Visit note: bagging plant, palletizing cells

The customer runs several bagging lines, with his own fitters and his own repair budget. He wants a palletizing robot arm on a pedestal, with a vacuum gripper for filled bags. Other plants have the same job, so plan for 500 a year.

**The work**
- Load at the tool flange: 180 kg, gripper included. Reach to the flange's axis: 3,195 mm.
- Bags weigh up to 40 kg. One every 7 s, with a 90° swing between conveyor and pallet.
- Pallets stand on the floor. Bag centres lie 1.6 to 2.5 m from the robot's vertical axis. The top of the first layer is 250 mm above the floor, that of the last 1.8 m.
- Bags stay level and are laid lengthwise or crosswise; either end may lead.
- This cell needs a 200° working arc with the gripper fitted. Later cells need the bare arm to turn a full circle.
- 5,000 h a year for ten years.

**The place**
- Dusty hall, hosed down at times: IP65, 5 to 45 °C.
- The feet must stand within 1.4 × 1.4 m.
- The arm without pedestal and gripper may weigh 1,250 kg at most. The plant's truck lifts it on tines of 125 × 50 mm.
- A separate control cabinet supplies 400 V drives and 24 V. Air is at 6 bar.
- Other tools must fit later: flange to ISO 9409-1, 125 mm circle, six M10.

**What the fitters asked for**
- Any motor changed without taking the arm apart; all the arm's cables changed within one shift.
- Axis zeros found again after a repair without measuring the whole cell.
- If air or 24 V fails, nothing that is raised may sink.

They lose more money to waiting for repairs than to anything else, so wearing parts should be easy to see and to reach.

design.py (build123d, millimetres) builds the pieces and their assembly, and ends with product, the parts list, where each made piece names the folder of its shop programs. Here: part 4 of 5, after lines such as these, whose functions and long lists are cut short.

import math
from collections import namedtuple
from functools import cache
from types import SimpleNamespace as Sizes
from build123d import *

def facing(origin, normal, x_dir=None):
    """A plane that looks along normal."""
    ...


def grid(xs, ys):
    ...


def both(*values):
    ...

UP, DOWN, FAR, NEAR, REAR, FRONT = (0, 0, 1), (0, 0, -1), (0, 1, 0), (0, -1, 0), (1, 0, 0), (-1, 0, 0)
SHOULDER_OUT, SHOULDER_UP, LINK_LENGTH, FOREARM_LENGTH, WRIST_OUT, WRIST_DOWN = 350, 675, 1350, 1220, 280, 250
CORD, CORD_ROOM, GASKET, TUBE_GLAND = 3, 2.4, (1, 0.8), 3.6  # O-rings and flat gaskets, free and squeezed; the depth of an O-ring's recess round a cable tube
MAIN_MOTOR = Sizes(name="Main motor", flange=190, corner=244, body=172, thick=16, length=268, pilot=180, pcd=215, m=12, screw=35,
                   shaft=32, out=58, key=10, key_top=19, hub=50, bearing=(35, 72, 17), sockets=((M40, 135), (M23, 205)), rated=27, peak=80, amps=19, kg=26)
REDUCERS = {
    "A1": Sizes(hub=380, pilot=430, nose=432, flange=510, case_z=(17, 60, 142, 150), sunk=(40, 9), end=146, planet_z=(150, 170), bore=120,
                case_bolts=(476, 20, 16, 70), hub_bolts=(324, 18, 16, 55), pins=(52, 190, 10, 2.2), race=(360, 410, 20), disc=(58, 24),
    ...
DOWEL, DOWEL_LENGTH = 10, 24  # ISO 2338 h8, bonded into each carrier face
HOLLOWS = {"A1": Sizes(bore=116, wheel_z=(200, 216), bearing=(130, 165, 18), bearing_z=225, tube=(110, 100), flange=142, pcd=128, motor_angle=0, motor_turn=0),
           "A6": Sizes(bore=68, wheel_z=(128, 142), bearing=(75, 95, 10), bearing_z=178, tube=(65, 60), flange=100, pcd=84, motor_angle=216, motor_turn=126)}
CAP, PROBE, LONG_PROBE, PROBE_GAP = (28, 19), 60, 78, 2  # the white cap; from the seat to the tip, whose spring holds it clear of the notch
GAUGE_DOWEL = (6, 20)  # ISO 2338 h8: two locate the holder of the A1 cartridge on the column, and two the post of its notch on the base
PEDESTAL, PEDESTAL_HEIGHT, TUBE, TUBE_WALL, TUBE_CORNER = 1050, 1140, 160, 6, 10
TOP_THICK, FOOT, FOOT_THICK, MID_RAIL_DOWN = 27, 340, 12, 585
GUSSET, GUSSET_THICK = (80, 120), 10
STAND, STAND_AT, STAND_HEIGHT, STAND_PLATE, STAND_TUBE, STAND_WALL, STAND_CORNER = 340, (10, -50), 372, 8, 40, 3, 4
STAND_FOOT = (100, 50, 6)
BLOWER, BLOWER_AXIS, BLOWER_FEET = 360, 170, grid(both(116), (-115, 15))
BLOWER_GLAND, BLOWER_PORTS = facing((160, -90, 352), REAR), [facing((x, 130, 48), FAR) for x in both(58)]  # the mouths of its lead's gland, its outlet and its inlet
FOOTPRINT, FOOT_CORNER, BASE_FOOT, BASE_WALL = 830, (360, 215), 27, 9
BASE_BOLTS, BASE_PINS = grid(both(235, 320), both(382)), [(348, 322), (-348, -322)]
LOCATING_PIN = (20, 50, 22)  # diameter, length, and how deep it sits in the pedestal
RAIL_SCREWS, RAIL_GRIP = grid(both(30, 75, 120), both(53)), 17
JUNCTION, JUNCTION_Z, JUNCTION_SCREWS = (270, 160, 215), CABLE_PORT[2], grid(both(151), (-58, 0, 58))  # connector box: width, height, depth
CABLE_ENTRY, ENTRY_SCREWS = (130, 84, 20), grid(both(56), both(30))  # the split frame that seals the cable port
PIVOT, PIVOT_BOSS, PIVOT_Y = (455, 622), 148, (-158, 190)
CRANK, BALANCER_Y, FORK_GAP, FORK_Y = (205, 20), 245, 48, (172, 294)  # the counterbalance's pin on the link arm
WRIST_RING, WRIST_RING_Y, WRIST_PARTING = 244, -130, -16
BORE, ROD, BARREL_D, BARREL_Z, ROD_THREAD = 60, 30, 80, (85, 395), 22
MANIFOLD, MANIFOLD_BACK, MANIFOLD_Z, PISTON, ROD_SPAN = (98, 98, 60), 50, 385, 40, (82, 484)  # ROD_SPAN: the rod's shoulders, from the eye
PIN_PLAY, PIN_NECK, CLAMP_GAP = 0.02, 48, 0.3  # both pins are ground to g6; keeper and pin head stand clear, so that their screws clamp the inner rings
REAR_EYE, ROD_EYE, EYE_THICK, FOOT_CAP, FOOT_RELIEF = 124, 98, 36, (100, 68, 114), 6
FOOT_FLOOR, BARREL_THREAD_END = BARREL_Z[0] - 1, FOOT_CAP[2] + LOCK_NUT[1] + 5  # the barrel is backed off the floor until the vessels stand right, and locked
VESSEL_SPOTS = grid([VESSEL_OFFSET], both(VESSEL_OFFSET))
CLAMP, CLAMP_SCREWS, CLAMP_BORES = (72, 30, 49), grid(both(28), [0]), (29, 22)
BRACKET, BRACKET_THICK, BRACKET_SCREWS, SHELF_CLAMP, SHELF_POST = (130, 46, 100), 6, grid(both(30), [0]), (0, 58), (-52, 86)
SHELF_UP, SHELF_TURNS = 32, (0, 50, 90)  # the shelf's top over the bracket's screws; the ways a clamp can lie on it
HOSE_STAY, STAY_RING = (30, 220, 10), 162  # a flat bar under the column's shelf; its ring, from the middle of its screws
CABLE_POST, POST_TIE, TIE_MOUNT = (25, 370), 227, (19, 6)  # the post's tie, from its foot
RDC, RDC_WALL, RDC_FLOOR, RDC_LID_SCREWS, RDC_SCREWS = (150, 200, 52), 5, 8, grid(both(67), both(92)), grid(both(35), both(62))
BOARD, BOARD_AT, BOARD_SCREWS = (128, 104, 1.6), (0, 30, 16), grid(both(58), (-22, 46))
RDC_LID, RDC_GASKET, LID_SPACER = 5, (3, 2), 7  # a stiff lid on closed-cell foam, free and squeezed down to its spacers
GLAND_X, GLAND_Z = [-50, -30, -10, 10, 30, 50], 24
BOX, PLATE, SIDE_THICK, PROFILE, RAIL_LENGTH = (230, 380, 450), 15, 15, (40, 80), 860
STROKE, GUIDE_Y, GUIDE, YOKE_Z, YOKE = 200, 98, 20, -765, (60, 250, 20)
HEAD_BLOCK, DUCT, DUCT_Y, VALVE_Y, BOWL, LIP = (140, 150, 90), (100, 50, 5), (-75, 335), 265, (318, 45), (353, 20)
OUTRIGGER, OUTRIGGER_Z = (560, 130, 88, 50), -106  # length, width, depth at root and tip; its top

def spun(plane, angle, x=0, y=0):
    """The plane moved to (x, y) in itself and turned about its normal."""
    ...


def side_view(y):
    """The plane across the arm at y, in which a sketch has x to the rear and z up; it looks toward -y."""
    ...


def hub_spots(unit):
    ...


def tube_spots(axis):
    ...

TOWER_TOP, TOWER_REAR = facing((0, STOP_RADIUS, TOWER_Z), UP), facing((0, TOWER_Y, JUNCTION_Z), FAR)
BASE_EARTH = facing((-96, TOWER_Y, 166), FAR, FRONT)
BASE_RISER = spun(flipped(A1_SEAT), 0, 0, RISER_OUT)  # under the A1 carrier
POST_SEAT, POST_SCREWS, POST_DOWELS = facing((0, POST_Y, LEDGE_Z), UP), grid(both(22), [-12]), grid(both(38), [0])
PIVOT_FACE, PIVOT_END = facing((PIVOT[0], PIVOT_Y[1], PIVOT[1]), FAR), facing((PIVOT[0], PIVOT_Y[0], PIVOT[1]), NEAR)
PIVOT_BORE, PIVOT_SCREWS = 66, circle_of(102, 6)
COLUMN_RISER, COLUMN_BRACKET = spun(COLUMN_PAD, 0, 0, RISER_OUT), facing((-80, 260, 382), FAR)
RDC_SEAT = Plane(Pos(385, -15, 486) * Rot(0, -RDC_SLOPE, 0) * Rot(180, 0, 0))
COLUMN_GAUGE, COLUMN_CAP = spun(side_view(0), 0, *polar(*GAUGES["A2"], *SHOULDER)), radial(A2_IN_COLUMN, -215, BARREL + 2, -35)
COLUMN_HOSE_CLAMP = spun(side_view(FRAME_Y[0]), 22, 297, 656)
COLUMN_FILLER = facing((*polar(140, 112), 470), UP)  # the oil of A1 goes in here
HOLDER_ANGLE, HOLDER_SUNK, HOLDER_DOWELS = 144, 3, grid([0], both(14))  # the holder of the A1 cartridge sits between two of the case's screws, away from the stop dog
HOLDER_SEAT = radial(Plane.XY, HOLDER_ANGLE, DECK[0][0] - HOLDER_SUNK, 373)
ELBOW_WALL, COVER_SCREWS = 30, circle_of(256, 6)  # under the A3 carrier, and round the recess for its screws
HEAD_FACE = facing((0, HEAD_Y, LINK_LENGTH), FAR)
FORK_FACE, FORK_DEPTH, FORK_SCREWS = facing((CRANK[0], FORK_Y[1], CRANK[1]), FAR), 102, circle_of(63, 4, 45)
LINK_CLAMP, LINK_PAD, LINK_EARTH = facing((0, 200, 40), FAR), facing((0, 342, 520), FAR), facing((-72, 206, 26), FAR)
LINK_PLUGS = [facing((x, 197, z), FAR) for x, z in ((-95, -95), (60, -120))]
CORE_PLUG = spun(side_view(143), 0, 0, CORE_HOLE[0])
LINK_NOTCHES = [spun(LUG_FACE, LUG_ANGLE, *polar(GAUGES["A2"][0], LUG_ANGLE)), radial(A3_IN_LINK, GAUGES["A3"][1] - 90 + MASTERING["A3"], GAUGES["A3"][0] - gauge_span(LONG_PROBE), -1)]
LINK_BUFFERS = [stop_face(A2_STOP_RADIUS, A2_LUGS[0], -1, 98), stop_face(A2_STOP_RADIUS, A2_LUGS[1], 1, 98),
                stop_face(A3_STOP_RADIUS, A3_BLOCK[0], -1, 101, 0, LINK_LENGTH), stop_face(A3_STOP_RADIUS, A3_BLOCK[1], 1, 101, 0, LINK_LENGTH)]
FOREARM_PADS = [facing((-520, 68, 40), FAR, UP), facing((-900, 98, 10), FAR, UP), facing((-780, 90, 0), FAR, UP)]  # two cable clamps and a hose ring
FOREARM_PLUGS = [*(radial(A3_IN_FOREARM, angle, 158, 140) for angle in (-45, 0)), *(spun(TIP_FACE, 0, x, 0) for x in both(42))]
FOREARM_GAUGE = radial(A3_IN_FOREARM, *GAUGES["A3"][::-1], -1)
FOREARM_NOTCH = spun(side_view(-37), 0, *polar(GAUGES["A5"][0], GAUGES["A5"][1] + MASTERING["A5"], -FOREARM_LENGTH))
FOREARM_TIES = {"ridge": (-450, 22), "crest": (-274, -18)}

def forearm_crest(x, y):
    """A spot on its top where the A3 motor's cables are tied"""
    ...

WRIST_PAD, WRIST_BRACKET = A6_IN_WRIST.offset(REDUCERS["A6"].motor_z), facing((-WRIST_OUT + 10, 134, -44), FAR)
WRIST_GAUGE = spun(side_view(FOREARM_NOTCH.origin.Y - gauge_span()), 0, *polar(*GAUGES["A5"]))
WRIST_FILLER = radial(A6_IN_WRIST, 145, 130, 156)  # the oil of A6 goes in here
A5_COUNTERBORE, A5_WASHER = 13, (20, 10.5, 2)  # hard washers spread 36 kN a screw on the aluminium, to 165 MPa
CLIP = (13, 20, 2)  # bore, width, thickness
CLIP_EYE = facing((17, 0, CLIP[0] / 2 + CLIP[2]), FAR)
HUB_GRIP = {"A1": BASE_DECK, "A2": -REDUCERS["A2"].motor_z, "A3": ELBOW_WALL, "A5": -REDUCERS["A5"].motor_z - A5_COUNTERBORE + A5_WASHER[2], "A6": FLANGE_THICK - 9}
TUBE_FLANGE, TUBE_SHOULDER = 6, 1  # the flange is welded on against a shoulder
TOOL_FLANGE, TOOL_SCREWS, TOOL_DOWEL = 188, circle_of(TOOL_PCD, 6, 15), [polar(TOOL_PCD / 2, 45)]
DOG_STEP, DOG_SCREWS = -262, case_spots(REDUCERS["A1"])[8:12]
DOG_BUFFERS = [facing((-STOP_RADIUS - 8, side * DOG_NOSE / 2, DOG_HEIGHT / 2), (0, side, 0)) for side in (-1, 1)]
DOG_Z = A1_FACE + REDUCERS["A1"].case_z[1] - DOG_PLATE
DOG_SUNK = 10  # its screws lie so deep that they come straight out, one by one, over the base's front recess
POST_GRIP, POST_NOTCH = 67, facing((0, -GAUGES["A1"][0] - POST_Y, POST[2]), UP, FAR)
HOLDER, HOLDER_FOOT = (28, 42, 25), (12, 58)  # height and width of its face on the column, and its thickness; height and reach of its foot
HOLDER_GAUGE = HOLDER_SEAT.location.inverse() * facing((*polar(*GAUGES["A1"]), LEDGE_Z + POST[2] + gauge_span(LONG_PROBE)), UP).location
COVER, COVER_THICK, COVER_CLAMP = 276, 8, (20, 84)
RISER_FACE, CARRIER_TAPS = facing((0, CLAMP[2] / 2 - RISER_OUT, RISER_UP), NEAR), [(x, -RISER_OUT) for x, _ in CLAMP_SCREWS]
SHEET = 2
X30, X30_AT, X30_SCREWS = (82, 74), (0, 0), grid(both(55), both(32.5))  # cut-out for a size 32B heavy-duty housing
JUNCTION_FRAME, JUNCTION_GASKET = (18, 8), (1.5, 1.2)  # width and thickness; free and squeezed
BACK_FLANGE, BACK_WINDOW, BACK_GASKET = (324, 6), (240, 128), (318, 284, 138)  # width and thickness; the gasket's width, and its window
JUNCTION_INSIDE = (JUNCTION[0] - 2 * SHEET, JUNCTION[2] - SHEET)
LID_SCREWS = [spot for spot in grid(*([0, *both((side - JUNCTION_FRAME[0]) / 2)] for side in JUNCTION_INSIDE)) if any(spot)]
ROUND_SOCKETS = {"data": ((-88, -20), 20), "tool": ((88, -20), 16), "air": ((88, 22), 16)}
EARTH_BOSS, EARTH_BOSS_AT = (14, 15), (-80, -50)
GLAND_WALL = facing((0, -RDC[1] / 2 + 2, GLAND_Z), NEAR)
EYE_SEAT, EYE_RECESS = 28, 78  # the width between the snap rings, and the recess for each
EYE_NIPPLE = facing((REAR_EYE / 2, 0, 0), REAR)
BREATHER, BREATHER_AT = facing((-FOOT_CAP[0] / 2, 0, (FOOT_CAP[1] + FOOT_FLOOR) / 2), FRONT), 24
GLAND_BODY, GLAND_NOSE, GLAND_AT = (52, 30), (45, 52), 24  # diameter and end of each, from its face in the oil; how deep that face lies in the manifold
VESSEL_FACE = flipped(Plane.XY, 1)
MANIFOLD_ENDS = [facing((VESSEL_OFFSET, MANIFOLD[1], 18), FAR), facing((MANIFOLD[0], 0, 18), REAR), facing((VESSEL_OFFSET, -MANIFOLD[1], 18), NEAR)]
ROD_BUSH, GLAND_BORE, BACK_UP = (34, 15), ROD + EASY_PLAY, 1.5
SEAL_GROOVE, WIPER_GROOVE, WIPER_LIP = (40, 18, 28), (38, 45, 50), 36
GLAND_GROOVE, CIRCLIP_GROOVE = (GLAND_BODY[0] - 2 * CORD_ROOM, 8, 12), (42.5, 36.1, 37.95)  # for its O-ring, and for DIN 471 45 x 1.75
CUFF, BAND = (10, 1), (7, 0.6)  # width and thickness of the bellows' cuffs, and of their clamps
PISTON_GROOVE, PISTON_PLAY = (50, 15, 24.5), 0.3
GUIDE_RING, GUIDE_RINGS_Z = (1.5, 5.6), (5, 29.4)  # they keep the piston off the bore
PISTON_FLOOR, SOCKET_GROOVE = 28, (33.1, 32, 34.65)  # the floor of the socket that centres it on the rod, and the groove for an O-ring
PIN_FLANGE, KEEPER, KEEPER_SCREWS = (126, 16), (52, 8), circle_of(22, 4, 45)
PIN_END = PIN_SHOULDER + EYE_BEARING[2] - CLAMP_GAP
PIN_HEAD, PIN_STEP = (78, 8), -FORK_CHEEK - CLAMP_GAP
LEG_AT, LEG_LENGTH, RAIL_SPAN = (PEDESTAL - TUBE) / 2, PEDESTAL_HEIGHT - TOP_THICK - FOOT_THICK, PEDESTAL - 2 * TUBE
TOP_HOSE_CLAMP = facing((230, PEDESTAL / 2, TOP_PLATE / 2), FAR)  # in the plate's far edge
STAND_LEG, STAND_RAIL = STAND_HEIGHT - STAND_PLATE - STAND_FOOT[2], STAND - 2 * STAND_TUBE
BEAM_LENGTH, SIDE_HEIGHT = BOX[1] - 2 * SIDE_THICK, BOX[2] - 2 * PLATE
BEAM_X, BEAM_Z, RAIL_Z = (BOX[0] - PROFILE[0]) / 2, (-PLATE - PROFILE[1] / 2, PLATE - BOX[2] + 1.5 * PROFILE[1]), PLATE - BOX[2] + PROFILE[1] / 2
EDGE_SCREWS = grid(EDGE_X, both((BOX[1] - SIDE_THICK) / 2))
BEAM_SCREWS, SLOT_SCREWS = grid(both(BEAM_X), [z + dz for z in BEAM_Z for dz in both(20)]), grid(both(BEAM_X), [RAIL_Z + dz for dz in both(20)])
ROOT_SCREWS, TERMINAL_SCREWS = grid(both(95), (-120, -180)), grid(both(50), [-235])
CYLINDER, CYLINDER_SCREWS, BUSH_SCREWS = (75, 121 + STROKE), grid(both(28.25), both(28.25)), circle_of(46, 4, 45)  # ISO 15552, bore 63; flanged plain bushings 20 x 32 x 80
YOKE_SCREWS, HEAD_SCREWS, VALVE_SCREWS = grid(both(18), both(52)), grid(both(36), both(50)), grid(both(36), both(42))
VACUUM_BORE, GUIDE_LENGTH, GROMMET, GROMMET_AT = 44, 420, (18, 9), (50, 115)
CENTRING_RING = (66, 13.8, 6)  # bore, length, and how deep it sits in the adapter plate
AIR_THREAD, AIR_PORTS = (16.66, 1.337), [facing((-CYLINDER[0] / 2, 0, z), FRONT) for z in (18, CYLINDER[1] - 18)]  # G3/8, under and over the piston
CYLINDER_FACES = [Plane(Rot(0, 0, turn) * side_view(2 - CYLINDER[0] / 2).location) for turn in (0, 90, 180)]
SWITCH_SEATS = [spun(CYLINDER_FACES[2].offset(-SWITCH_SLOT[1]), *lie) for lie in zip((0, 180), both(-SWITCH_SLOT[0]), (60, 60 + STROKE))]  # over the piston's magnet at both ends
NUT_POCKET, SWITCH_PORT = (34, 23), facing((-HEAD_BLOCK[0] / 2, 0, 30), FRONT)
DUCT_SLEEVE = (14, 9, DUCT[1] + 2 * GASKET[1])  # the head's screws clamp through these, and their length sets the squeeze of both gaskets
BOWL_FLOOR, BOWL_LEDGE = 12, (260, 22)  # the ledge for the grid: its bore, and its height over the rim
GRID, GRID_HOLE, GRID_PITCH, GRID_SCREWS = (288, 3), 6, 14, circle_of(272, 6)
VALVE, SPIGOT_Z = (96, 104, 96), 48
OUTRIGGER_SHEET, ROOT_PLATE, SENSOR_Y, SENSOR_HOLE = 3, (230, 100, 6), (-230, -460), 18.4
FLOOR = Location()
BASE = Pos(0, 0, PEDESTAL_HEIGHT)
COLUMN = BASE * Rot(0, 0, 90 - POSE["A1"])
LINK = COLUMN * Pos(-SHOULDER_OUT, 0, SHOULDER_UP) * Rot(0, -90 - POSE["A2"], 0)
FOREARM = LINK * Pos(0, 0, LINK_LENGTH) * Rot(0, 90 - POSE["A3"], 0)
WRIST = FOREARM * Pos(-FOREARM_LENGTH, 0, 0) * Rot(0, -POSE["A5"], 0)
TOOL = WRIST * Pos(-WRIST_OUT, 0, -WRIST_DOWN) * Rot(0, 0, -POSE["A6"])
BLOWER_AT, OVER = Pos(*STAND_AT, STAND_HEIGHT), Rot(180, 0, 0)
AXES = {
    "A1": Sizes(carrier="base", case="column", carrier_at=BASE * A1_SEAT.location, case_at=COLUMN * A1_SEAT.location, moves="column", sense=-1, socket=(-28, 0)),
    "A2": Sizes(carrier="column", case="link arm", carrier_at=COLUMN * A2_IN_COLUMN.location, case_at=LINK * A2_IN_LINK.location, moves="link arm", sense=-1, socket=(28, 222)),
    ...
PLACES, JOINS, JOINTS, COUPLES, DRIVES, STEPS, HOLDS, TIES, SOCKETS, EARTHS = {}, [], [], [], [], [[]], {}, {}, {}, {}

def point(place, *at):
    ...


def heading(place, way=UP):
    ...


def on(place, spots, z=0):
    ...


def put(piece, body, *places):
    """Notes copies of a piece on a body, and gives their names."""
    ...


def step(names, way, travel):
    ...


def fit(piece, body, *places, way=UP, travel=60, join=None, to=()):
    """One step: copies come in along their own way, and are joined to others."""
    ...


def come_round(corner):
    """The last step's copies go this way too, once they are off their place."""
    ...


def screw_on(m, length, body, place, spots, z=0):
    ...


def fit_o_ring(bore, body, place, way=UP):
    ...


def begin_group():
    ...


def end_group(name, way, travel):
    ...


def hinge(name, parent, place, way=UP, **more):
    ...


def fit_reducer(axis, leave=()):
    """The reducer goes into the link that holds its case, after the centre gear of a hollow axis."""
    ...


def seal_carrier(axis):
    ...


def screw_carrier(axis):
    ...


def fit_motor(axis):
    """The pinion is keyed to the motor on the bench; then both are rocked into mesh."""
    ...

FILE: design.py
def fit_cable_tube(axis):
    joint, top = AXES[axis], REDUCERS[axis].motor_z
    fit_o_ring(HOLLOWS[axis].tube[0] - 1, joint.case, joint.case_at * Pos(0, 0, top - TUBE_GLAND / 2))
    begin_group()
    tube = fit(f"{axis} cable tube", joint.case, joint.case_at * Pos(0, 0, 1))
    fit(f"{axis} tube flange", joint.case, joint.case_at * Pos(0, 0, top), travel=20, join="weld", to=tube)  # a flush TIG seam on top; the tube is ground and chromed afterwards
    end_group(f"{axis} cable tube", heading(joint.case_at), top + 20)
    screw_on(5, 16, joint.case, joint.case_at, tube_spots(axis), top + TUBE_FLANGE)
    fit(f"{axis} edge guard", joint.case, joint.case_at * Pos(0, 0, top + TUBE_FLANGE), travel=20, join="press", to=tube)


def fit_clamp(name, bore, body, place, screw=60):
    """It is closed round the cable set once that is laid."""
    clamp = fit(f"Cable clamp {bore}", body, place, travel=25)
    screw_on(6, screw, body, place, CLAMP_SCREWS, CLAMP[2])
    HOLDS[name] = {"by": clamp[0], "at": point(place, 0, 0, CLAMP[2] / 2), "along": heading(place, FAR), "after": clamp[0]}


def fit_tie(name, bundle, body, place, copy, travel=10, way=UP):
    mount = fit("Tie mount", body, place, way=way, travel=travel, join="glue", to=[copy])
    TIES[name] = {"tie": mount[0], "at": point(place, 0, 0, TIE_MOUNT[1] + bundle / 2), "along": heading(place, REAR)}


def fit_earth_screw(name, body, place):
    """It clamps the 1 mm lug of an earth wire under a washer."""
    fit("Washer M6", body, place * Pos(0, 0, 1), travel=10)
    EARTHS[name] = (screw_on(6, 12, body, place, [(0, 0)], 2.6)[0], place)


def shelf_over(frame, seat):
    """The place of the shelf of a cable bracket, on a pad that looks toward +y."""
    return frame * Pos(seat.origin) * Pos(0, 0, SHELF_UP)


def fit_bracket(body, frame, seat):
    fit("Cable bracket", body, shelf_over(frame, seat), way=FAR)
    screw_on(8, 16, body, frame * seat.location, BRACKET_SCREWS, BRACKET_THICK)


def fit_notch(body, place, copy):
    fit("Reference notch", body, place, travel=15, join="glue", to=[copy])


def fit_dowels(body, place, spots, copy):
    fit("Dowel 6x20", body, *on(place, spots, -GAUGE_DOWEL[1] / 2), travel=20, join="glue", to=[copy])


def fit_each(piece, body, frame, planes, sink=0):
    for plane in planes:
        fit(piece, body, frame * plane.offset(-sink).location, travel=20)


def build_pedestal():
    quarters = [Rot(0, 0, 90 * k) for k in range(4)]
    top = fit("Pedestal top", "base", BASE * Pos(0, 0, -TOP_THICK))
    legs = fit("Pedestal leg", "base", *(q * Pos(LEG_AT, LEG_AT, FOOT_THICK) for q in quarters), way=DOWN, join="weld", to=top)  # MAG fillet welds
    for k, q in enumerate(quarters):
        for down, more in ((TOP_THICK + TUBE / 2, top), (MID_RAIL_DOWN, [])):
            fit("Pedestal rail", "base", q * BASE * Pos(LEG_AT, 0, -down) * side_view(RAIL_SPAN / 2).location, way=REAR, travel=TUBE + 20, join="weld", to=[legs[k], legs[k - 1], *more])
    for leg, q in zip(legs, quarters):
        foot = fit("Pedestal foot", "base", q * Pos(LEG_AT, LEG_AT), way=REAR, travel=FOOT, join="weld", to=[leg])
        for side in quarters[2:]:
            fit("Gusset", "base", q * Pos(LEG_AT, LEG_AT, FOOT_THICK) * side * Pos(TUBE / 2, 0) * side_view(GUSSET_THICK / 2).location, way=FAR, join="weld", to=[leg, *foot])


def build_blower():
    centre, corner = Pos(*STAND_AT), (STAND - STAND_TUBE) / 2
    quarters = [centre * Rot(0, 0, 90 * k) for k in range(4)]
    plate = fit("Stand plate", "base", centre * Pos(0, 0, STAND_HEIGHT - STAND_PLATE))
    legs = fit("Stand leg", "base", *(q * Pos(corner, corner, STAND_FOOT[2]) for q in quarters), way=DOWN, join="weld", to=plate)
    for k, q in enumerate(quarters):
        fit("Stand rail", "base", q * Pos(corner, 0, STAND_HEIGHT - STAND_PLATE - STAND_TUBE / 2) * side_view(STAND_RAIL / 2).location, way=REAR, join="weld", to=[legs[k], legs[k - 1], *plate])
        fit("Stand foot", "base", q * Pos(corner, corner), way=REAR, travel=STAND_FOOT[0], join="weld", to=[legs[k]])
    blower = fit("Blower", "base", BLOWER_AT)
    fit("Hose cuff", "base", BLOWER_AT * BLOWER_PORTS[1].offset(-33).location, join="clamp", to=blower)
    screw_on(8, 16, "base", centre, BLOWER_FEET, STAND_HEIGHT + 8)


def build_column_on_base():
    fit("Rotating column", "column", COLUMN)
    fit_reducer("A1", leave=DOG_SCREWS)
    dog = COLUMN * Pos(0, 0, DOG_Z)
    fit("Stop dog", "column", dog, way=DOWN)
    screw_on(16, 120, "column", dog * OVER, DOG_SCREWS, -DOG_SUNK)
    fit_each("Stop buffer", "column", dog, DOG_BUFFERS)
    holder = COLUMN * HOLDER_SEAT.location
    fit_dowels("column", holder, HOLDER_DOWELS, "Rotating column-1")
    fit("Cartridge holder", "column", holder)
    screw_on(8, 40, "column", holder, [(0, 0)], HOLDER[2])
    fit("Long mastering cartridge", "column", holder * HOLDER_GAUGE, travel=LONG_PROBE + 10)
    begin_group()
    fit("Base", "base", BASE)
    fit_dowels("base", BASE * POST_SEAT.location, POST_DOWELS, "Base-1")
    fit("Gauge post", "base", BASE * POST_SEAT.location, travel=130)
    screw_on(8, 80, "base", BASE * POST_SEAT.location, POST_SCREWS, POST_GRIP)
    fit_notch("base", BASE * POST_SEAT.location * POST_NOTCH.location, "Gauge post-1")
    fit("Trailing stop", "trailing stop", BASE * TOWER_TOP.location)
    fit("Stop rail", "base", BASE * TOWER_TOP.location, travel=100)
    screw_on(12, 40, "base", BASE * TOWER_TOP.location, RAIL_SCREWS, RAIL_GRIP)
    end_group("base frame", DOWN, 100)
    screw_carrier("A1")


def build_arm():
    seal_carrier("A2")
    begin_group()
    fit("Link arm", "link arm", LINK)
    fit_reducer("A2")
    fit_each("Stop buffer", "link arm", LINK, LINK_BUFFERS)
    for plane in LINK_NOTCHES:
        fit_notch("link arm", LINK * plane.location, "Link arm-1")
    fit_each("Oil plug", "link arm", LINK, LINK_PLUGS, 2)
    fit("Core plug", "link arm", LINK * CORE_PLUG.location, travel=20, join="press", to=["Link arm-1"])
    end_group("link arm", heading(COLUMN, FAR), 150)
    screw_carrier("A2")
    seal_carrier("A3")
    begin_group()
    fit("Forearm", "forearm", FOREARM)
    fit_reducer("A3")
    fit_reducer("A5")
    fit_notch("forearm", FOREARM * FOREARM_NOTCH.location, "Forearm-1")
    fit_each("Oil plug", "forearm", FOREARM, FOREARM_PLUGS, 2)
    end_group("forearm", heading(COLUMN, NEAR), 100)
    screw_carrier("A3")
    begin_group()
    fit("Swing frame", "wrist", WRIST)
    fit_reducer("A6")
    fit("Tool flange", "tool", TOOL, way=DOWN)
    screw_carrier("A6")
    fit_cable_tube("A6")
    fit_each("Oil plug", "wrist", WRIST, [WRIST_FILLER], 3)
    seal_carrier("A5")
    end_group("wrist", heading(COLUMN, NEAR), 260)
    fit("Washer M10", "wrist", *on(AXES["A5"].carrier_at * OVER, hub_spots(REDUCERS["A5"]), HUB_GRIP["A5"] - A5_WASHER[2]))
    screw_carrier("A5")
    fit_cable_tube("A1")
    for axis in AXES:
        fit_motor(axis)
    fit_each("Oil plug", "column", COLUMN, [COLUMN_FILLER], 2)
    for body, frame, plane in (("column", COLUMN, COLUMN_GAUGE), ("wrist", WRIST, WRIST_GAUGE)):
        fit("Mastering cartridge", body, frame * plane.location, travel=PROBE + 10)
    fit("Long mastering cartridge", "forearm", FOREARM * FOREARM_GAUGE.location, travel=LONG_PROBE + 10)
    fit("Hole cap", "column", COLUMN * COLUMN_CAP.location, travel=20)
    fit("Boss cap", "column", COLUMN * PIVOT_END.location, join="press", to=["Rotating column-1"])


REAR_PIVOT, FRONT_PIVOT = Vector(point(COLUMN, PIVOT[0], BALANCER_Y, PIVOT[1])), Vector(point(LINK, CRANK[0], BALANCER_Y, CRANK[1]))
BALANCER_LENGTH = (FRONT_PIVOT - REAR_PIVOT).length
BALANCER = Plane(REAR_PIVOT, Vector(heading(COLUMN, FAR)).cross(FRONT_PIVOT - REAR_PIVOT), FRONT_PIVOT - REAR_PIVOT).location
BELLOWS_Z = MANIFOLD_Z + GLAND_AT + GLAND_NOSE[1] - CUFF[0]
BELLOWS_LENGTH = BALANCER_LENGTH - ROD_SPAN[0] - BELLOWS_Z


def build_counterbalance():
    across = Plane((0, 0, 0), FRONT, FAR).location
    rear, front, head, rod = BALANCER * across, BALANCER * Pos(0, 0, BALANCER_LENGTH) * across, BALANCER * Pos(0, 0, MANIFOLD_Z) * Rot(0, 0, 45), BALANCER * Pos(0, 0, BALANCER_LENGTH - ROD_SPAN[1])

    def bearing(place, pin_body, eye_body, eye_copy):
        rings = step(put("Eye bearing inner", pin_body, place) + put("Eye bearing outer", eye_body, place), heading(place), 50)
        JOINS.append([rings[1], eye_copy[0], "press"])
        for side in (place, place * OVER):
            fit("Snap ring", eye_body, side * Pos(0, 0, EYE_SEAT / 2), travel=15)

    pin, front_pin, gland, piston = COLUMN * PIVOT_FACE.location, LINK * FORK_FACE.offset(CLAMP_GAP).location, head * Pos(0, 0, GLAND_AT), rod * Pos(0, 0, -PISTON_FLOOR)
    fit("Rear pin", "column", pin)
    screw_on(12, 40, "column", pin, PIVOT_SCREWS, PIN_FLANGE[1])
    begin_group()
    manifold = fit("Manifold", "balancer", head)
    fit("Balancer barrel", "balancer", BALANCER, way=DOWN, join="weld", to=manifold)  # one tight MAG seam; the bore is honed afterwards
    begin_group()
    cartridge = fit("Rod gland", "balancer", gland)
    fit("Rod back-up ring", "balancer", gland * Pos(0, 0, SEAL_GROOVE[2]) * OVER, travel=40)
    fit("Rod seal", "balancer", gland * Pos(0, 0, SEAL_GROOVE[2] - BACK_UP) * OVER, travel=40)
    fit("Rod bush", "balancer", gland, way=DOWN, travel=25, join="press", to=cartridge)
    fit("Rod wiper", "balancer", gland, travel=20)
    fit("O-ring 47x3", "balancer", gland * Pos(0, 0, sum(GLAND_GROOVE[1:]) / 2), way=DOWN, travel=25)
    end_group("gland", heading(BALANCER, DOWN), 400)
    fit("Gland circlip", "balancer", gland * Pos(0, 0, CIRCLIP_GROOVE[1]), travel=25)
    begin_group()
    fit("Piston", "balancer rod", piston)
    fit("O-ring 30x2", "balancer rod", piston * Pos(0, 0, SOCKET_GROOVE[1] + 1), travel=20)
    fit("Piston seal", "balancer rod", piston * Pos(0, 0, PISTON_GROOVE[1] + BACK_UP), way=DOWN)
    fit("Piston back-up ring", "balancer rod", piston * Pos(0, 0, PISTON_GROOVE[1]), way=DOWN)
    for z, way in zip(GUIDE_RINGS_Z, (DOWN, UP)):
        fit("Piston guide ring", "balancer rod", piston * Pos(0, 0, z + 0.1), way=way)
    fit("Piston rod", "balancer rod", rod)
    end_group("piston", heading(BALANCER, DOWN), 560)
    fit("Barrel lock nut", "balancer", BALANCER * Pos(0, 0, FOOT_CAP[2]), way=DOWN)
    begin_group()
    foot = fit("Barrel foot", "balancer", BALANCER)
    bearing(rear, "column", "balancer", fit("Rear eye", "balancer", rear, way=NEAR, join="weld", to=foot))
    fit("Breather", "balancer", BALANCER * BREATHER.location, travel=20)
    fit("Grease nipple", "balancer", rear * EYE_NIPPLE.location, travel=20)
    end_group("barrel foot", heading(BALANCER, DOWN), 50)
    bellows = BALANCER * Pos(0, 0, BELLOWS_Z)
    boot = fit("Bellows", "balancer", bellows, travel=220, join="crimp", to=[*cartridge, "Piston rod-1"])  # by its ear clamps
    fit("Large ear clamp", "balancer", bellows * Pos(0, 0, CUFF[0] / 2), travel=220, join="clamp", to=boot)
    fit("Small ear clamp", "balancer rod", bellows * Pos(0, 0, BELLOWS_LENGTH - CUFF[0] / 2), join="clamp", to=boot)
    bearing(front, "link arm", "balancer rod", fit("Rod eye", "balancer rod", front, way=FAR))
    fit("Accumulator", "balancer", *(place * OVER for place in on(head, VESSEL_SPOTS, VESSEL_FACE.origin.Z)), travel=20)
    fit("Filling valve", "balancer", head * MANIFOLD_ENDS[0].location, travel=20)
    fit("Manifold plug", "balancer", head * MANIFOLD_ENDS[2].location, travel=20)
    fit("Pressure gauge", "balancer", head * MANIFOLD_ENDS[1].location, travel=20)
    end_group("counterbalance", heading(COLUMN, FAR), 300)
    STEPS[-1][-1].update(turn={"at": point(rear), "axis": heading(rear), "angle": 12})
    fit("Front pin", "link arm", front_pin, travel=FORK_DEPTH + 10)
    screw_on(6, 20, "link arm", front_pin, FORK_SCREWS, PIN_HEAD[1])
    fit("Grease nipple", "link arm", front_pin * Pos(0, 0, PIN_HEAD[1]), travel=20)
    fit("Keeper", "column", pin * Pos(0, 0, PIN_END + CLAMP_GAP))
    screw_on(6, 20, "column", pin, KEEPER_SCREWS, PIN_END + CLAMP_GAP + KEEPER[1])
    piston_z = BALANCER_LENGTH - ROD_SPAN[1] - PISTON_FLOOR
    hinge("balancer", "column", rear, range=[-18, 12])
    JOINTS.append({"name": "balancer rod", "type": "slide", "on": "balancer", "moves": "balancer rod", "at": point(head), "axis": heading(BALANCER),
                   "range": [FOOT_FLOOR - piston_z, BARREL_Z[1] - PISTON - piston_z]})


BOX_SEAT = BASE * TOWER_REAR.location
HOOD = BOX_SEAT * Pos(0, 0, JUNCTION_GASKET[1] + BACK_FLANGE[1])
JUNCTION_RIM = Pos(HOOD.position) * Pos(0, JUNCTION_INSIDE[1] / 2, JUNCTION[1] / 2)
PANEL = HOOD * Pos(0, 0, JUNCTION[2])
BOX_EARTH = JUNCTION_RIM * Pos(*EARTH_BOSS_AT, SHEET + EARTH_BOSS[1] - JUNCTION[1]) * Rot(0, 0, 160)
RDC_BOX = COLUMN * RDC_SEAT.location
COLUMN_SHELF, WRIST_SHELF = shelf_over(COLUMN, COLUMN_BRACKET) * Pos(*SHELF_CLAMP), shelf_over(WRIST, WRIST_BRACKET)
HOSE_CLAMPS = {"base": BASE * Pos(0, 0, -TOP_THICK) * TOP_HOSE_CLAMP.location, "column": COLUMN * COLUMN_HOSE_CLAMP.location}
CLIP_AT = TOOL * Pos(BEAM_X, 25, BEAM_Z[1] + PROFILE[1] / 2)
SIDES = [TOOL * Rot(0, 0, turn) * side_view(SIDE_THICK - BOX[1] / 2).location for turn in (0, 180)]
TERMINAL = SIDES[1] * Pos(0, TERMINAL_SCREWS[0][1]) * OVER
CYLINDER_AT = TOOL * Pos(0, 0, PLATE - BOX[2])
ARM_BACK = TOOL * Pos(0, -BOX[1] / 2 - ROOT_PLATE[2], OUTRIGGER_Z)
HEAD_AT = TOOL * Pos(0, 0, YOKE_Z - YOKE[2] - HEAD_BLOCK[2])
DUCT_AT, VALVE_AT = HEAD_AT * Pos(0, 0, -GASKET[1] - DUCT[1]), HEAD_AT * Pos(0, VALVE_Y, -GASKET[1])


def build_cable_holders():
    fit_bracket("column", COLUMN, COLUMN_BRACKET)
    fit("Hose stay", "column", COLUMN_SHELF * Pos(0, 0, -BRACKET_THICK), way=DOWN, travel=20)
    screw_on(6, 16, "column", COLUMN_SHELF * Rot(180, 0, 90), CLAMP_SCREWS, BRACKET_THICK + HOSE_STAY[2])
    fit("Elbow cover", "link arm", LINK * HEAD_FACE.location)
    screw_on(6, 20, "link arm", LINK * HEAD_FACE.location, COVER_SCREWS, COVER_THICK)
    fit_bracket("wrist", WRIST, WRIST_BRACKET)
    fit("Cable post", "wrist", WRIST_SHELF * Pos(*SHELF_POST))
    screw_on(8, 20, "wrist", WRIST_SHELF * Pos(*SHELF_POST) * OVER, [(0, 0)], BRACKET_THICK)
    for body, place in (("column", COLUMN_SHELF * Pos(0, STAY_RING, -BRACKET_THICK) * Rot(0, 0, 90)), ("link arm", LINK * LINK_PAD.location), ("forearm", FOREARM * FOREARM_PADS[2].location)):
        fit("Hose ring", body, place, travel=20)
    for name, spot in FOREARM_TIES.items():
        fit_tie(name, 21, "forearm", FOREARM * forearm_crest(*spot).location, "Forearm-1")
    fit_tie("neck", 15, "wrist", WRIST * facing((78 - WRIST_OUT, -10, WRIST_PARTING), UP, NEAR).location, "Swing frame-1")
    fit_tie("back", 8.6, "tool", ARM_BACK * facing((35, -90, 0), UP, FAR).location, "Outrigger-1")
    fit_tie("beam", 8.6, "tool", TOOL * facing((BEAM_X, -130, BEAM_Z[1] + PROFILE[1] / 2), UP, FRONT).location, "Gripper beam-4")
    fit_tie("cylinder", 4.3, "tool", CYLINDER_AT * spun(CYLINDER_FACES[2], 90, 0, 190).location, "Air cylinder-1")
    fit_tie("yoke", 9, "suction head", TOOL * facing((YOKE[0] / 2, 112, YOKE_Z - YOKE[2] / 2), REAR, DOWN).location, "Yoke-1", travel=130)


def build_boxes():
    begin_group()
    hood, bottom = fit("Junction hood", "base", HOOD), JUNCTION_RIM * Pos(0, 0, -JUNCTION[1])
    floor = fit("Junction floor", "base", bottom, way=DOWN, travel=20, join="weld", to=hood)  # tight TIG corner seams
    fit("Earth boss", "base", BOX_EARTH * Pos(0, 0, -EARTH_BOSS[1]), join="weld", to=floor)
    frame = fit("Junction frame", "base", JUNCTION_RIM * Pos(0, 0, -JUNCTION_FRAME[1]), travel=20, join="weld", to=hood)
    flange = fit("Junction flange", "base", HOOD * OVER, travel=20, join="weld", to=hood + floor + frame)
    fit("Flange gasket", "base", HOOD * OVER * Pos(0, 0, BACK_FLANGE[1]), travel=20, join="glue", to=flange)
    fit("Motor connector", "base", PANEL * Pos(*X30_AT))
    screw_on(5, 16, "base", PANEL, X30_SCREWS, 4)
    fit("Nut M5", "base", *on(PANEL * OVER, X30_SCREWS, SHEET), travel=15)
    for name, (spot, d) in ROUND_SOCKETS.items():
        fit(f"{name.capitalize()} socket", "base", PANEL * Pos(*spot))
        fit(f"Nut M{d}x1.5", "base", PANEL * Pos(*spot, -SHEET) * OVER, travel=25)
    end_group("connector box", FAR, 130)
    screw_on(6, 20, "base", HOOD, JUNCTION_SCREWS)
    fit("Resolver box", "column", RDC_BOX)
    fit("Bonded seal M6", "column", *on(RDC_BOX, RDC_SCREWS, RDC_FLOOR))
    screw_on(6, 20, "column", RDC_BOX, RDC_SCREWS, RDC_FLOOR + 1)
    fit("Cable gland", "column", *on(RDC_BOX * GLAND_WALL.location, grid(GLAND_X, [0])), travel=20)
    fit("Resolver board", "column", RDC_BOX * Pos(*BOARD_AT))
    screw_on(3, 8, "column", RDC_BOX * Pos(*BOARD_AT), BOARD_SCREWS, BOARD[2])

def close_on_cable_set():
    """The cable set is laid before these steps; undone, they free it to be changed."""
    entry, over_box = fit("Cable entry", "base", BOX_SEAT, travel=40), Vector(UP) * JUNCTION[1]
    come_round(over_box)
    fit("Screw M5x30", "base", *on(BOX_SEAT, ENTRY_SCREWS, CABLE_ENTRY[2]))
    come_round(over_box)
    HOLDS["base"] = {"by": entry[0], "at": point(BOX_SEAT, 0, 0, CABLE_ENTRY[2] / 2), "along": FAR, "after": entry[0]}
    for name, body, place in (("box", "base", BOX_EARTH), ("base", "base", BASE * BASE_EARTH.location), ("link arm", "link arm", LINK * LINK_EARTH.location)):
        fit_earth_screw(name, body, place)
    for name, body, riser in (("under A1", "base", BASE * BASE_RISER.location), ("column", "column", COLUMN * COLUMN_RISER.location)):
        begin_group()
        fit("Clamp riser", body, riser)
        fit_clamp(name, 22, body, riser * RISER_FACE.location, 55)
        end_group(f"{body} clamp", heading(riser), 60)
        screw_on(6, 16, body, riser, CLAMP_SCREWS, BRACKET_THICK)
    fit_clamp("shoulder", 29, "column", COLUMN_SHELF * Rot(0, 0, SHELF_TURNS[1]), 55)
    fit_clamp("link foot", 29, "link arm", LINK * LINK_CLAMP.location)
    fit_clamp("link head", 29, "link arm", LINK * HEAD_FACE.location * Pos(*COVER_CLAMP, COVER_THICK), 55)
    fit_clamp("elbow", 29, "forearm", FOREARM * FOREARM_PADS[0].location)
    fit_clamp("forearm", 22, "forearm", FOREARM * FOREARM_PADS[1].location)
    fit_clamp("wrist", 22, "wrist", WRIST_SHELF * Pos(*SHELF_CLAMP) * Rot(0, 0, SHELF_TURNS[2]), 55)
    clip = fit("Cable clip", "tool", CLIP_AT, way=REAR)
    fit("Screw M8x12", "tool", CLIP_AT * Pos(0, 0, CLIP[2]), travel=35)
    come_round(Vector(heading(TOOL, REAR)) * 60)
    HOLDS["gripper"] = {"by": clip[0], "at": point(CLIP_AT, *CLIP_EYE.origin), "along": heading(CLIP_AT, FAR), "after": clip[0]}
    fit("Resolver gasket", "column", RDC_BOX * Pos(0, 0, RDC[2]))
    fit("Lid spacer", "column", *on(RDC_BOX, RDC_LID_SCREWS, RDC[2]))
    fit("Resolver lid", "column", RDC_BOX * Pos(0, 0, RDC[2] + RDC_GASKET[1]))
    screw_on(4, 16, "column", RDC_BOX, RDC_LID_SCREWS, RDC[2] + RDC_GASKET[1] + RDC_LID)
    fit("Junction gasket", "base", JUNCTION_RIM, join="glue", to=["Junction frame-1"])
    fit("Junction cover", "base", JUNCTION_RIM * Pos(0, 0, JUNCTION_GASKET[1]))
    screw_on(5, 10, "base", JUNCTION_RIM, LID_SCREWS, JUNCTION_GASKET[1] + SHEET)


def build_gripper():
    fit("Dowel 10x24", "tool", *on(TOOL, TOOL_DOWEL, -DOWEL_LENGTH / 2), way=DOWN, travel=20, join="glue", to=["Tool flange-1"])
    fit("Centring ring", "tool", TOOL * Pos(0, 0, -CENTRING_RING[2]), way=DOWN)
    fit("Adapter plate", "tool", TOOL * Pos(0, 0, -PLATE), way=DOWN)
    fit("Screw M10x35", "tool", *(place * OVER for place in on(TOOL, TOOL_SCREWS, -PLATE)))
    begin_group()
    floor, yoke = TOOL * Pos(0, 0, -BOX[2]), TOOL * Pos(0, 0, YOKE_Z - YOKE[2])
    plate = fit("Guide plate", "tool", floor)
    grommet = fit("Grommet", "tool", floor * Pos(*GROMMET_AT), travel=25, join="press", to=plate)
    TIES["grommet"] = {"by": grommet[0], "at": point(floor, *GROMMET_AT, PLATE / 2), "along": DOWN}
    cylinder = step(put("Air cylinder", "tool", CYLINDER_AT) + put("Air piston", "suction head", CYLINDER_AT), UP, 400)
    screw_on(8, 30, "tool", floor * OVER, CYLINDER_SCREWS)
    for valve, port in zip(("Throttle check valve", "Throttle valve"), AIR_PORTS):
        fit(valve, "tool", CYLINDER_AT * port.location, travel=20)
    fit("Cylinder switch", "tool", *(CYLINDER_AT * seat.location for seat in SWITCH_SEATS), travel=15, join="clamp", to=cylinder[:1])
    for guide in on(floor, grid([0], both(GUIDE_Y)), -8):
        fit("Guide bushing", "tool", guide, way=DOWN, travel=90)
        screw_on(5, 20, "tool", guide * OVER, BUSH_SCREWS)
    fit("Guide rod", "suction head", *on(TOOL, grid([0], both(GUIDE_Y)), YOKE_Z), way=DOWN, travel=130)
    fit("Yoke", "suction head", yoke, way=DOWN)
    fit("Rod nut", "suction head", yoke * OVER, travel=25)
    screw_on(10, 35, "suction head", yoke * OVER, grid([0], both(GUIDE_Y)))
    fit("Head block", "suction head", HEAD_AT, way=DOWN)
    screw_on(8, 35, "suction head", yoke, YOKE_SCREWS, YOKE[2])
    begin_group()
    duct = fit("Vacuum duct", "suction head", DUCT_AT)
    for y, way in zip(DUCT_Y, (NEAR, FAR)):
        fit("Duct cap", "suction head", DUCT_AT * facing((0, y, DUCT[1] / 2), way).location, join="weld", to=duct)  # TIG
    for face in (DUCT_AT * Pos(0, 0, DUCT[1]), DUCT_AT * OVER):
        fit("Duct gasket", "suction head", face, join="glue", to=duct)
    fit("Duct sleeve", "suction head", *on(DUCT_AT, HEAD_SCREWS, -GASKET[1]))
    end_group("duct", DOWN, 40)
    bowl = HEAD_AT * Pos(0, 0, -DUCT_SLEEVE[2] - BOWL[1])
    fit("Suction bowl", "suction head", bowl, way=DOWN)
    fit("Bonded seal M8", "suction head", *on(HEAD_AT * OVER, HEAD_SCREWS, DUCT_SLEEVE[2] + BOWL_FLOOR))
    screw_on(8, 80, "suction head", HEAD_AT * OVER, HEAD_SCREWS, DUCT_SLEEVE[2] + BOWL_FLOOR + 1)
    ledge = bowl * Pos(0, 0, BOWL_LEDGE[1]) * OVER
    fit("Suction grid", "suction head", ledge)
    fit("Button screw M5x12", "suction head", *on(ledge, GRID_SCREWS, GRID[1]), travel=35)
    fit("Suction lip", "suction head", bowl * Pos(0, 0, -LIP[1]), way=DOWN, join="glue", to=["Suction bowl-1"])
    valve = step(put("Vacuum valve", "suction head", VALVE_AT) + put("Valve actuator", "suction head", VALVE_AT * Pos(0, 0, VALVE[2])), UP, 40)
    screw_on(5, 16, "suction head", VALVE_AT, VALVE_SCREWS, 10)
    fit("Hose cuff", "suction head", VALVE_AT * facing((72, 0, SPIGOT_Z), REAR).location, join="clamp", to=valve[:1])
    fit("Vacuum switch", "suction head", HEAD_AT * SWITCH_PORT.location, travel=20)
    for side in SIDES:
        fit("Side plate", "tool", side)
        if side is SIDES[0]:
            fit("Gripper beam", "tool", *on(side * OVER, grid(both(BEAM_X), [-z for z in BEAM_Z])), travel=30)
            fit("Slot nut M8", "tool", CLIP_AT * Rot(0, 0, 90), way=REAR, travel=BEAM_LENGTH / 2)
        screw_on(8, 35, "tool", side, BEAM_SCREWS, SIDE_THICK)
    screw_on(6, 30, "tool", floor * OVER, EDGE_SCREWS)
    for side in SIDES:
        fit("Gripper rail", "tool", side * Pos(-RAIL_LENGTH / 2, RAIL_Z, -PROFILE[0] / 2) * Rot(0, 90, 0), travel=RAIL_LENGTH)
        for x, way in zip(both(BEAM_X), (FRONT, REAR)):
            fit("Slot nut M8", "tool", *on(side, [spot for spot in SLOT_SCREWS if spot[0] == x]), way=way, travel=RAIL_LENGTH / 2)
        screw_on(8, 25, "tool", side, SLOT_SCREWS, SIDE_THICK)
    fit("Valve terminal", "tool", TERMINAL, way=REAR, travel=200)
    screw_on(5, 20, "tool", SIDES[1], TERMINAL_SCREWS, SIDE_THICK)
    begin_group()
    root = fit("Outrigger root", "tool", SIDES[0] * Pos(0, 0, SIDE_THICK))
    arm = fit("Outrigger", "tool", ARM_BACK, way=NEAR, join="weld", to=root)
    fit("Outrigger cap", "tool", ARM_BACK * side_view(-OUTRIGGER[0]).location, join="weld", to=arm)
    fit("Distance sensor", "tool", *on(ARM_BACK, grid([0], SENSOR_Y)), travel=110)
    fit("Nut M18x1", "tool", *(place * OVER for place in on(ARM_BACK, grid([0], SENSOR_Y), -OUTRIGGER_SHEET)), travel=110)
    end_group("outrigger", heading(TOOL, NEAR), 40)
    screw_on(8, 20, "tool", SIDES[0], ROOT_SCREWS, SIDE_THICK + ROOT_PLATE[2])
    end_group("gripper", DOWN, 60)
    screw_on(6, 30, "tool", TOOL, EDGE_SCREWS)
    JOINTS.append({"name": "tool slide", "type": "slide", "on": "tool", "moves": "suction head", "at": point(floor), "axis": UP, "range": [0, STROKE]})
    # At 6 bar, from end to end: a throttle in each port sets the speed, and a switch reports each end. If air, a hose or the 24 V fail, the check valve in the lower port shuts and holds the bag up
    DRIVES.append({"joint": "tool slide", "by": cylinder, "rated": 1680, "peak": 1870, "speed": 300, "brake": False})


def build():
    begin_group()
    build_blower()
    end_group("blower", UP, 100)
    begin_group()
    build_pedestal()
    end_group("pedestal", UP, 900)
    for pin, (x, y) in zip(("Locating pin", "Sword pin"), BASE_PINS):
        fit(pin, "base", BASE * Pos(x, y, -LOCATING_PIN[2]) * Rot(0, 0, math.degrees(math.atan2(y, x))), join="glue", to=["Pedestal top-1"])
    begin_group()  # the robot is built and wired on a stand that leaves its base open from below
    build_column_on_base()
    build_arm()
    build_counterbalance()
    build_gripper()
    build_cable_holders()
    build_boxes()
    close_on_cable_set()
    end_group("robot", UP, 100)
    for row in (BASE_BOLTS[::2], BASE_BOLTS[1::2]):
        fit("Washer M24", "base", *on(BASE, row, BASE_FOOT))
        fit("Bolt M24x55", "base", *on(BASE, row, BASE_FOOT + 4))
    for body, place in HOSE_CLAMPS.items():
        fit("Hose clamp", body, place, travel=20)



DATA_PINS = ["+24V", "GND", "TX+", "TX-", "RX+", "RX-", "+24V", "GND"]
PAIRED, PAIRS = "8x0.14 screened twisted-pair robot cable", ["white", "brown", "green", "yellow", "grey", "pink", "blue", "red"]  # DIN 47100


def resolver_pins(axis):
    """Four twisted pairs."""
    return [*(f"{axis}_{pair}{side}" for pair in ("REF", "SIN", "COS") for side in "+-"), f"{axis}_TEMP", "GND"]


def end(copy, by, place, at=(0, 0, 0), out=UP, **more):
    return {"on": copy, "by": by, "at": point(place, *at), "out": heading(place, out), "row": heading(place, FAR if out[0] else REAR), **more}


def hold(frame, at, along, **more):
    return {"at": point(frame, *at), "along": heading(frame, along), **more}


def run(start, length, finish, frame=FLOOR, *way, **more):
    """A free length of harness, and the points along which the fitter leads it."""
    return {"via": [start, length, *(point(frame, *spot) for spot in way), finish], **more}


def cable(kind, start, finish, nets, colours, amps, first_pin=1, pins=None):
    pins = pins or range(1, len(nets) + 1)
    return {"kind": kind, "from": start, "to": finish, "cores": [[net, str(first_pin - 1 + pin), str(pin), colour, load] for net, pin, colour, load in zip(nets, pins, colours, amps)]}


def air_hose(d, colour, start, finish):
    return {"kind": f"{colour} PU hose", "d": d, "from": start, "to": finish}


def cable_set():
    """From the connector box through the hollow A1 and the link arm to every motor, and through the hollow A6 to the gripper.

    In both hollow axes the cables lie untied and greased, and are clamped untwisted at 0 degrees; only what lies along the axis takes twist.
    At A1 that is the 560 from clamp to clamp, 330 degrees a metre at the range's end. The two thin cables (370) bear that, and the air in two 6 mm hoses (335); a jacketed motor cable (150) does not.
    So jacket and screen of each motor cable end on the column, where the screen is joined to its earth core, and the fine-stranded PTFE cores (930) go on singly, in a slack braid, through steel tube and iron base.
    At A6 it is 580: 155 degrees a metre within the limits that the suction hose sets.
    """
    behind = {name: (PANEL, (*spot, -18), DOWN) for name, (spot, _) in ROUND_SOCKETS.items()}
    contacts = {str(pin): point(PANEL * Pos(*X30_AT), x, y, -20) for pin, (y, x) in enumerate(grid(range(-25, 26, 10), range(-25, 26, 10)), 1)}
    ends = {"X30": end("Motor connector-1", "ferrule", PANEL, (*X30_AT, -20), DOWN, pins=contacts),  # crimp contacts in modules that clip into its frame
            "X31": end("Data socket-1", "M17 8", *behind["data"]),
            "X41": end("Tool socket-1", "M12 4", *behind["tool"]), "air in": end("Air socket-1", "fitting", *behind["air"]),
            "data": {"board": "Resolver board-1", "ref": "J6", "fitted_in_place": True},  # Micro-Fit, so that its 24 V fit no resolver's socket
            "valves": end("Valve terminal-1", "M12 4", TERMINAL, (-42, 22, 19), FRONT), "air out": end("Valve terminal-1", "fitting", TERMINAL, (-42, -8, 19), FRONT)}
    ends |= {f"{name} earth": end(screw, "ring M6", place, out=NEAR, after=screw) | {"row": heading(place)} for name, (screw, place) in EARTHS.items()}
    ends |= {name: hold(COLUMN, at, along, by="strip", body="column")
             for name, at, along in (("A1 fork", (130, 150, 675), (0.9, 0.4, -0.2)), ("A2 fork", (-105, -100, 520), (-1, 0.2, -0.2)), ("arm cables", (-10, 135, 620), (0, 0.4, -0.9)))}
    ends |= {"lower Y": hold(BASE, (0, 320, 110), (0, -0.97, -0.25), by="splice"), "upper Y": hold(COLUMN, (-10, 172, 542), (0, 0.5, -0.85), by="splice", body="column")}  # push-in Y pieces, 8 to 2 x 6
    wires = [["PE", f"X30.{pin}", f"{name} earth.1", "4 mm2 green-yellow flex"] for pin, name in enumerate(EARTHS, 31)]
    cables = [cable(PAIRED, "X31", "data", DATA_PINS, PAIRS, [0.25, 0.25, 0.03, 0.03, 0.03, 0.03, 0.25, 0.25]),
              air_hose(8, "blue", "air in", "lower Y"), *(air_hose(6, colour, "lower Y", "upper Y") for colour in ("blue", "black")), air_hose(8, "blue", "upper Y", "air out"),
              cable("4x0.34 robot cable", "X41", "valves", ["L+", "2L+", "L-", "IO_LINK"], ["brown", "white", "blue", "black"], [0.3, 0.3, 0.6, 0.1])]
    for k, (axis, unit) in enumerate(REDUCERS.items()):
        (copper, d), amps = (6, 14.8) if unit.motor is MAIN_MOTOR else (1.5, 9.6), unit.motor.amps
        for name, poles, (socket, size, place) in zip(("motor", "resolver"), (6, 12), SOCKETS[axis]):
            ends[f"{axis} {name}"] = end(socket, f"M{size.d} {poles}", place, (size.out, 0, size.up), REAR, keyed="by its label and its length")
        ends[f"{axis} input"] = {**ends["data"], "ref": f"J{k + 1}", "keyed": "by its own gland"}
        nets, loads = [f"{axis}_{core}" for core in ("U", "V", "PE", "BRAKE+", "BRAKE-", "W")], [amps, amps, 0, 2, 2, amps]
        colours, jacket_end = ["brown", "black", "green-yellow", "red 1 mm2", "blue 1 mm2", "grey"], f"{axis} fork" if f"{axis} fork" in ends else "arm cables"
        cores = [colour if "mm2" in colour else f"{colour} {copper} mm2" for colour in colours]
        wires += [[net, f"X30.{pin}", f"{jacket_end}.{pin}", f"{core} PTFE flex 600 V", load] for pin, (net, core, load) in enumerate(zip(nets, cores, loads), 6 * k + 1)]
        cables += [cable(f"6x{copper} screened PTFE robot cable", jacket_end, f"{axis} motor", nets, colours, loads, first_pin=6 * k + 1) | {"d": d},
                   cable(PAIRED, f"{axis} input", f"{axis} resolver", resolver_pins(axis), PAIRS, [0.04, 0.04] + [0.01] * 6)]
    holds = HOLDS | {"ridge": TIES["ridge"], "crest": TIES["crest"], "box fork": hold(COLUMN, (398, 215, 440), NEAR), "A5 fork": hold(WRIST, (-125, -195, 160), NEAR),
                     "post": hold(WRIST, (-322, 196.5, 215), REAR, tie="Cable post-1"), "neck": TIES["neck"]}
    runs = [run("X30", 190, "base"), run("X31", 180, "base"), run("X41", 190, "base"), run("air in", 230, "base"), run("X30", 170, "box earth"),
            run("X30", 270, "base earth", BASE, (-40, 520, 100), (-92, 435, 95), (-96, 394, 128)), run("link foot", 165, "link arm earth", LINK, (-15, 226, 95), (-58, 212, 88)),
            run("base", 77, "lower Y"), run("lower Y", 395, "under A1", BASE, (0, 200, 55), (0, 80, 18), (0, 20, 32), cover="ties"), run("under A1", 566, "column", cover="braid"),
            run("column", 290, "A1 fork", COLUMN, (5, 20, 715), (30, 75, 730), (70, 118, 700), cover="sleeve"),
            run("A1 fork", 216, "A1 motor", COLUMN, (220, 172, 658)), run("A1 fork", 230, "A1 resolver", COLUMN, (235, 155, 700)),
            run("column", 445, "A2 fork", COLUMN, (5, -15, 710), (30, -60, 725), (45, -100, 660), (-5, -108, 565), cover="sleeve"),
            run("A2 fork", 195, "A2 motor", COLUMN, (-175, -89, 518), (-218, -87, 550)), run("A2 fork", 280, "A2 resolver", COLUMN, (-180, -108, 525), (-232, -128, 550), (-245, -172, 578)),
            run("column", 780, "box fork", COLUMN, (5, 20, 705), (25, 75, 700), (50, 120, 620), (110, 155, 535), (260, 250, 405), (360, 280, 410), cover="ties"),
            *(run("box fork", length, name, RDC_BOX, (x, -150, GLAND_Z), (x, -115, GLAND_Z), (x, -85, GLAND_Z))
              for name, x, length in zip([*(f"{axis} input" for axis in AXES), "data"], GLAND_X, (225, 220, 220, 220, 230, 245))),
            run("column", 255, "arm cables", COLUMN, (-4, 18, 708), (-8, 65, 720), (-10, 108, 680), cover="sleeve"),
            run("arm cables", 87, "upper Y"), run("upper Y", 215, "shoulder", COLUMN, (-28, 268, 447), cover="ties"),
            run("shoulder", 660, "link foot", COLUMN, (-190, 365, 460), (-285, 290, 560), cover="sleeve"),
            run("link foot", 1270, "link head", LINK, (0, 235, 300), (0, 240, 800), (10, 280, 1060), (18, 290, 1170), cover="sleeve"),
            run("link head", 775, "elbow", FOREARM, (-20, 300, 80), (-200, 250, 130), (-400, 120, 60), cover="sleeve"),
            run("elbow", 395, "ridge", FOREARM, (-600, 104, 35), (-660, 95, 85), (-610, 50, 142), cover="sleeve"), run("ridge", 195, "crest", cover="sleeve"),
            run("crest", 360, "A3 motor", FOREARM, (-185, -70, 212), (-160, -175, 180)), run("crest", 450, "A3 resolver", FOREARM, (-190, -70, 215), (-160, -230, 170)),
            run("elbow", 405, "forearm", FOREARM, (-660, 110, 60), (-780, 112, 48), cover="sleeve"),
            run("forearm", 655, "wrist", WRIST, (130, 180, 110), (-20, 280, 50), (-170, 220, 15), cover="sleeve"),
            run("wrist", 375, "post", WRIST, (-375, 190, 35), (-420, 195, 115), (-385, 200, 195), cover="ties"),
            run("post", 385, "neck", WRIST, (-255, 180, 175), (-222, 100, 40)), run("neck", 285, "A5 fork", WRIST, (-180, -110, 60)),
            run("A5 fork", 140, "A5 motor", WRIST, (-100, -250, 140)), run("A5 fork", 185, "A5 resolver", WRIST, (-100, -290, 145)),
            run("post", 330, "A6 motor", WRIST, (-245, 185, 195), (-255, 120, 145)), run("post", 290, "A6 resolver", WRIST, (-255, 175, 210), (-275, 105, 185)),
            run("post", 1600, "gripper", TOOL, (45, 185, 500), (50, 120, 580), (12, 35, 550), (0, 0, 430), (0, 0, 300), (0, 0, -20), (18, 60, -90), (70, 75, -135), (155, 45, -160), (175, -35, -220), (120, -45, -290)),
            run("gripper", 240, "air out", TOOL, (115, 95, -285), (110, 150, -232)), run("gripper", 230, "valves", TOOL, (120, 90, -295), (140, 145, -262))]
    return {"name": "Cable set", "after": "Resolver board-1", "ends": ends, "holds": holds, "runs": runs, "wires": wires, "cables": cables}
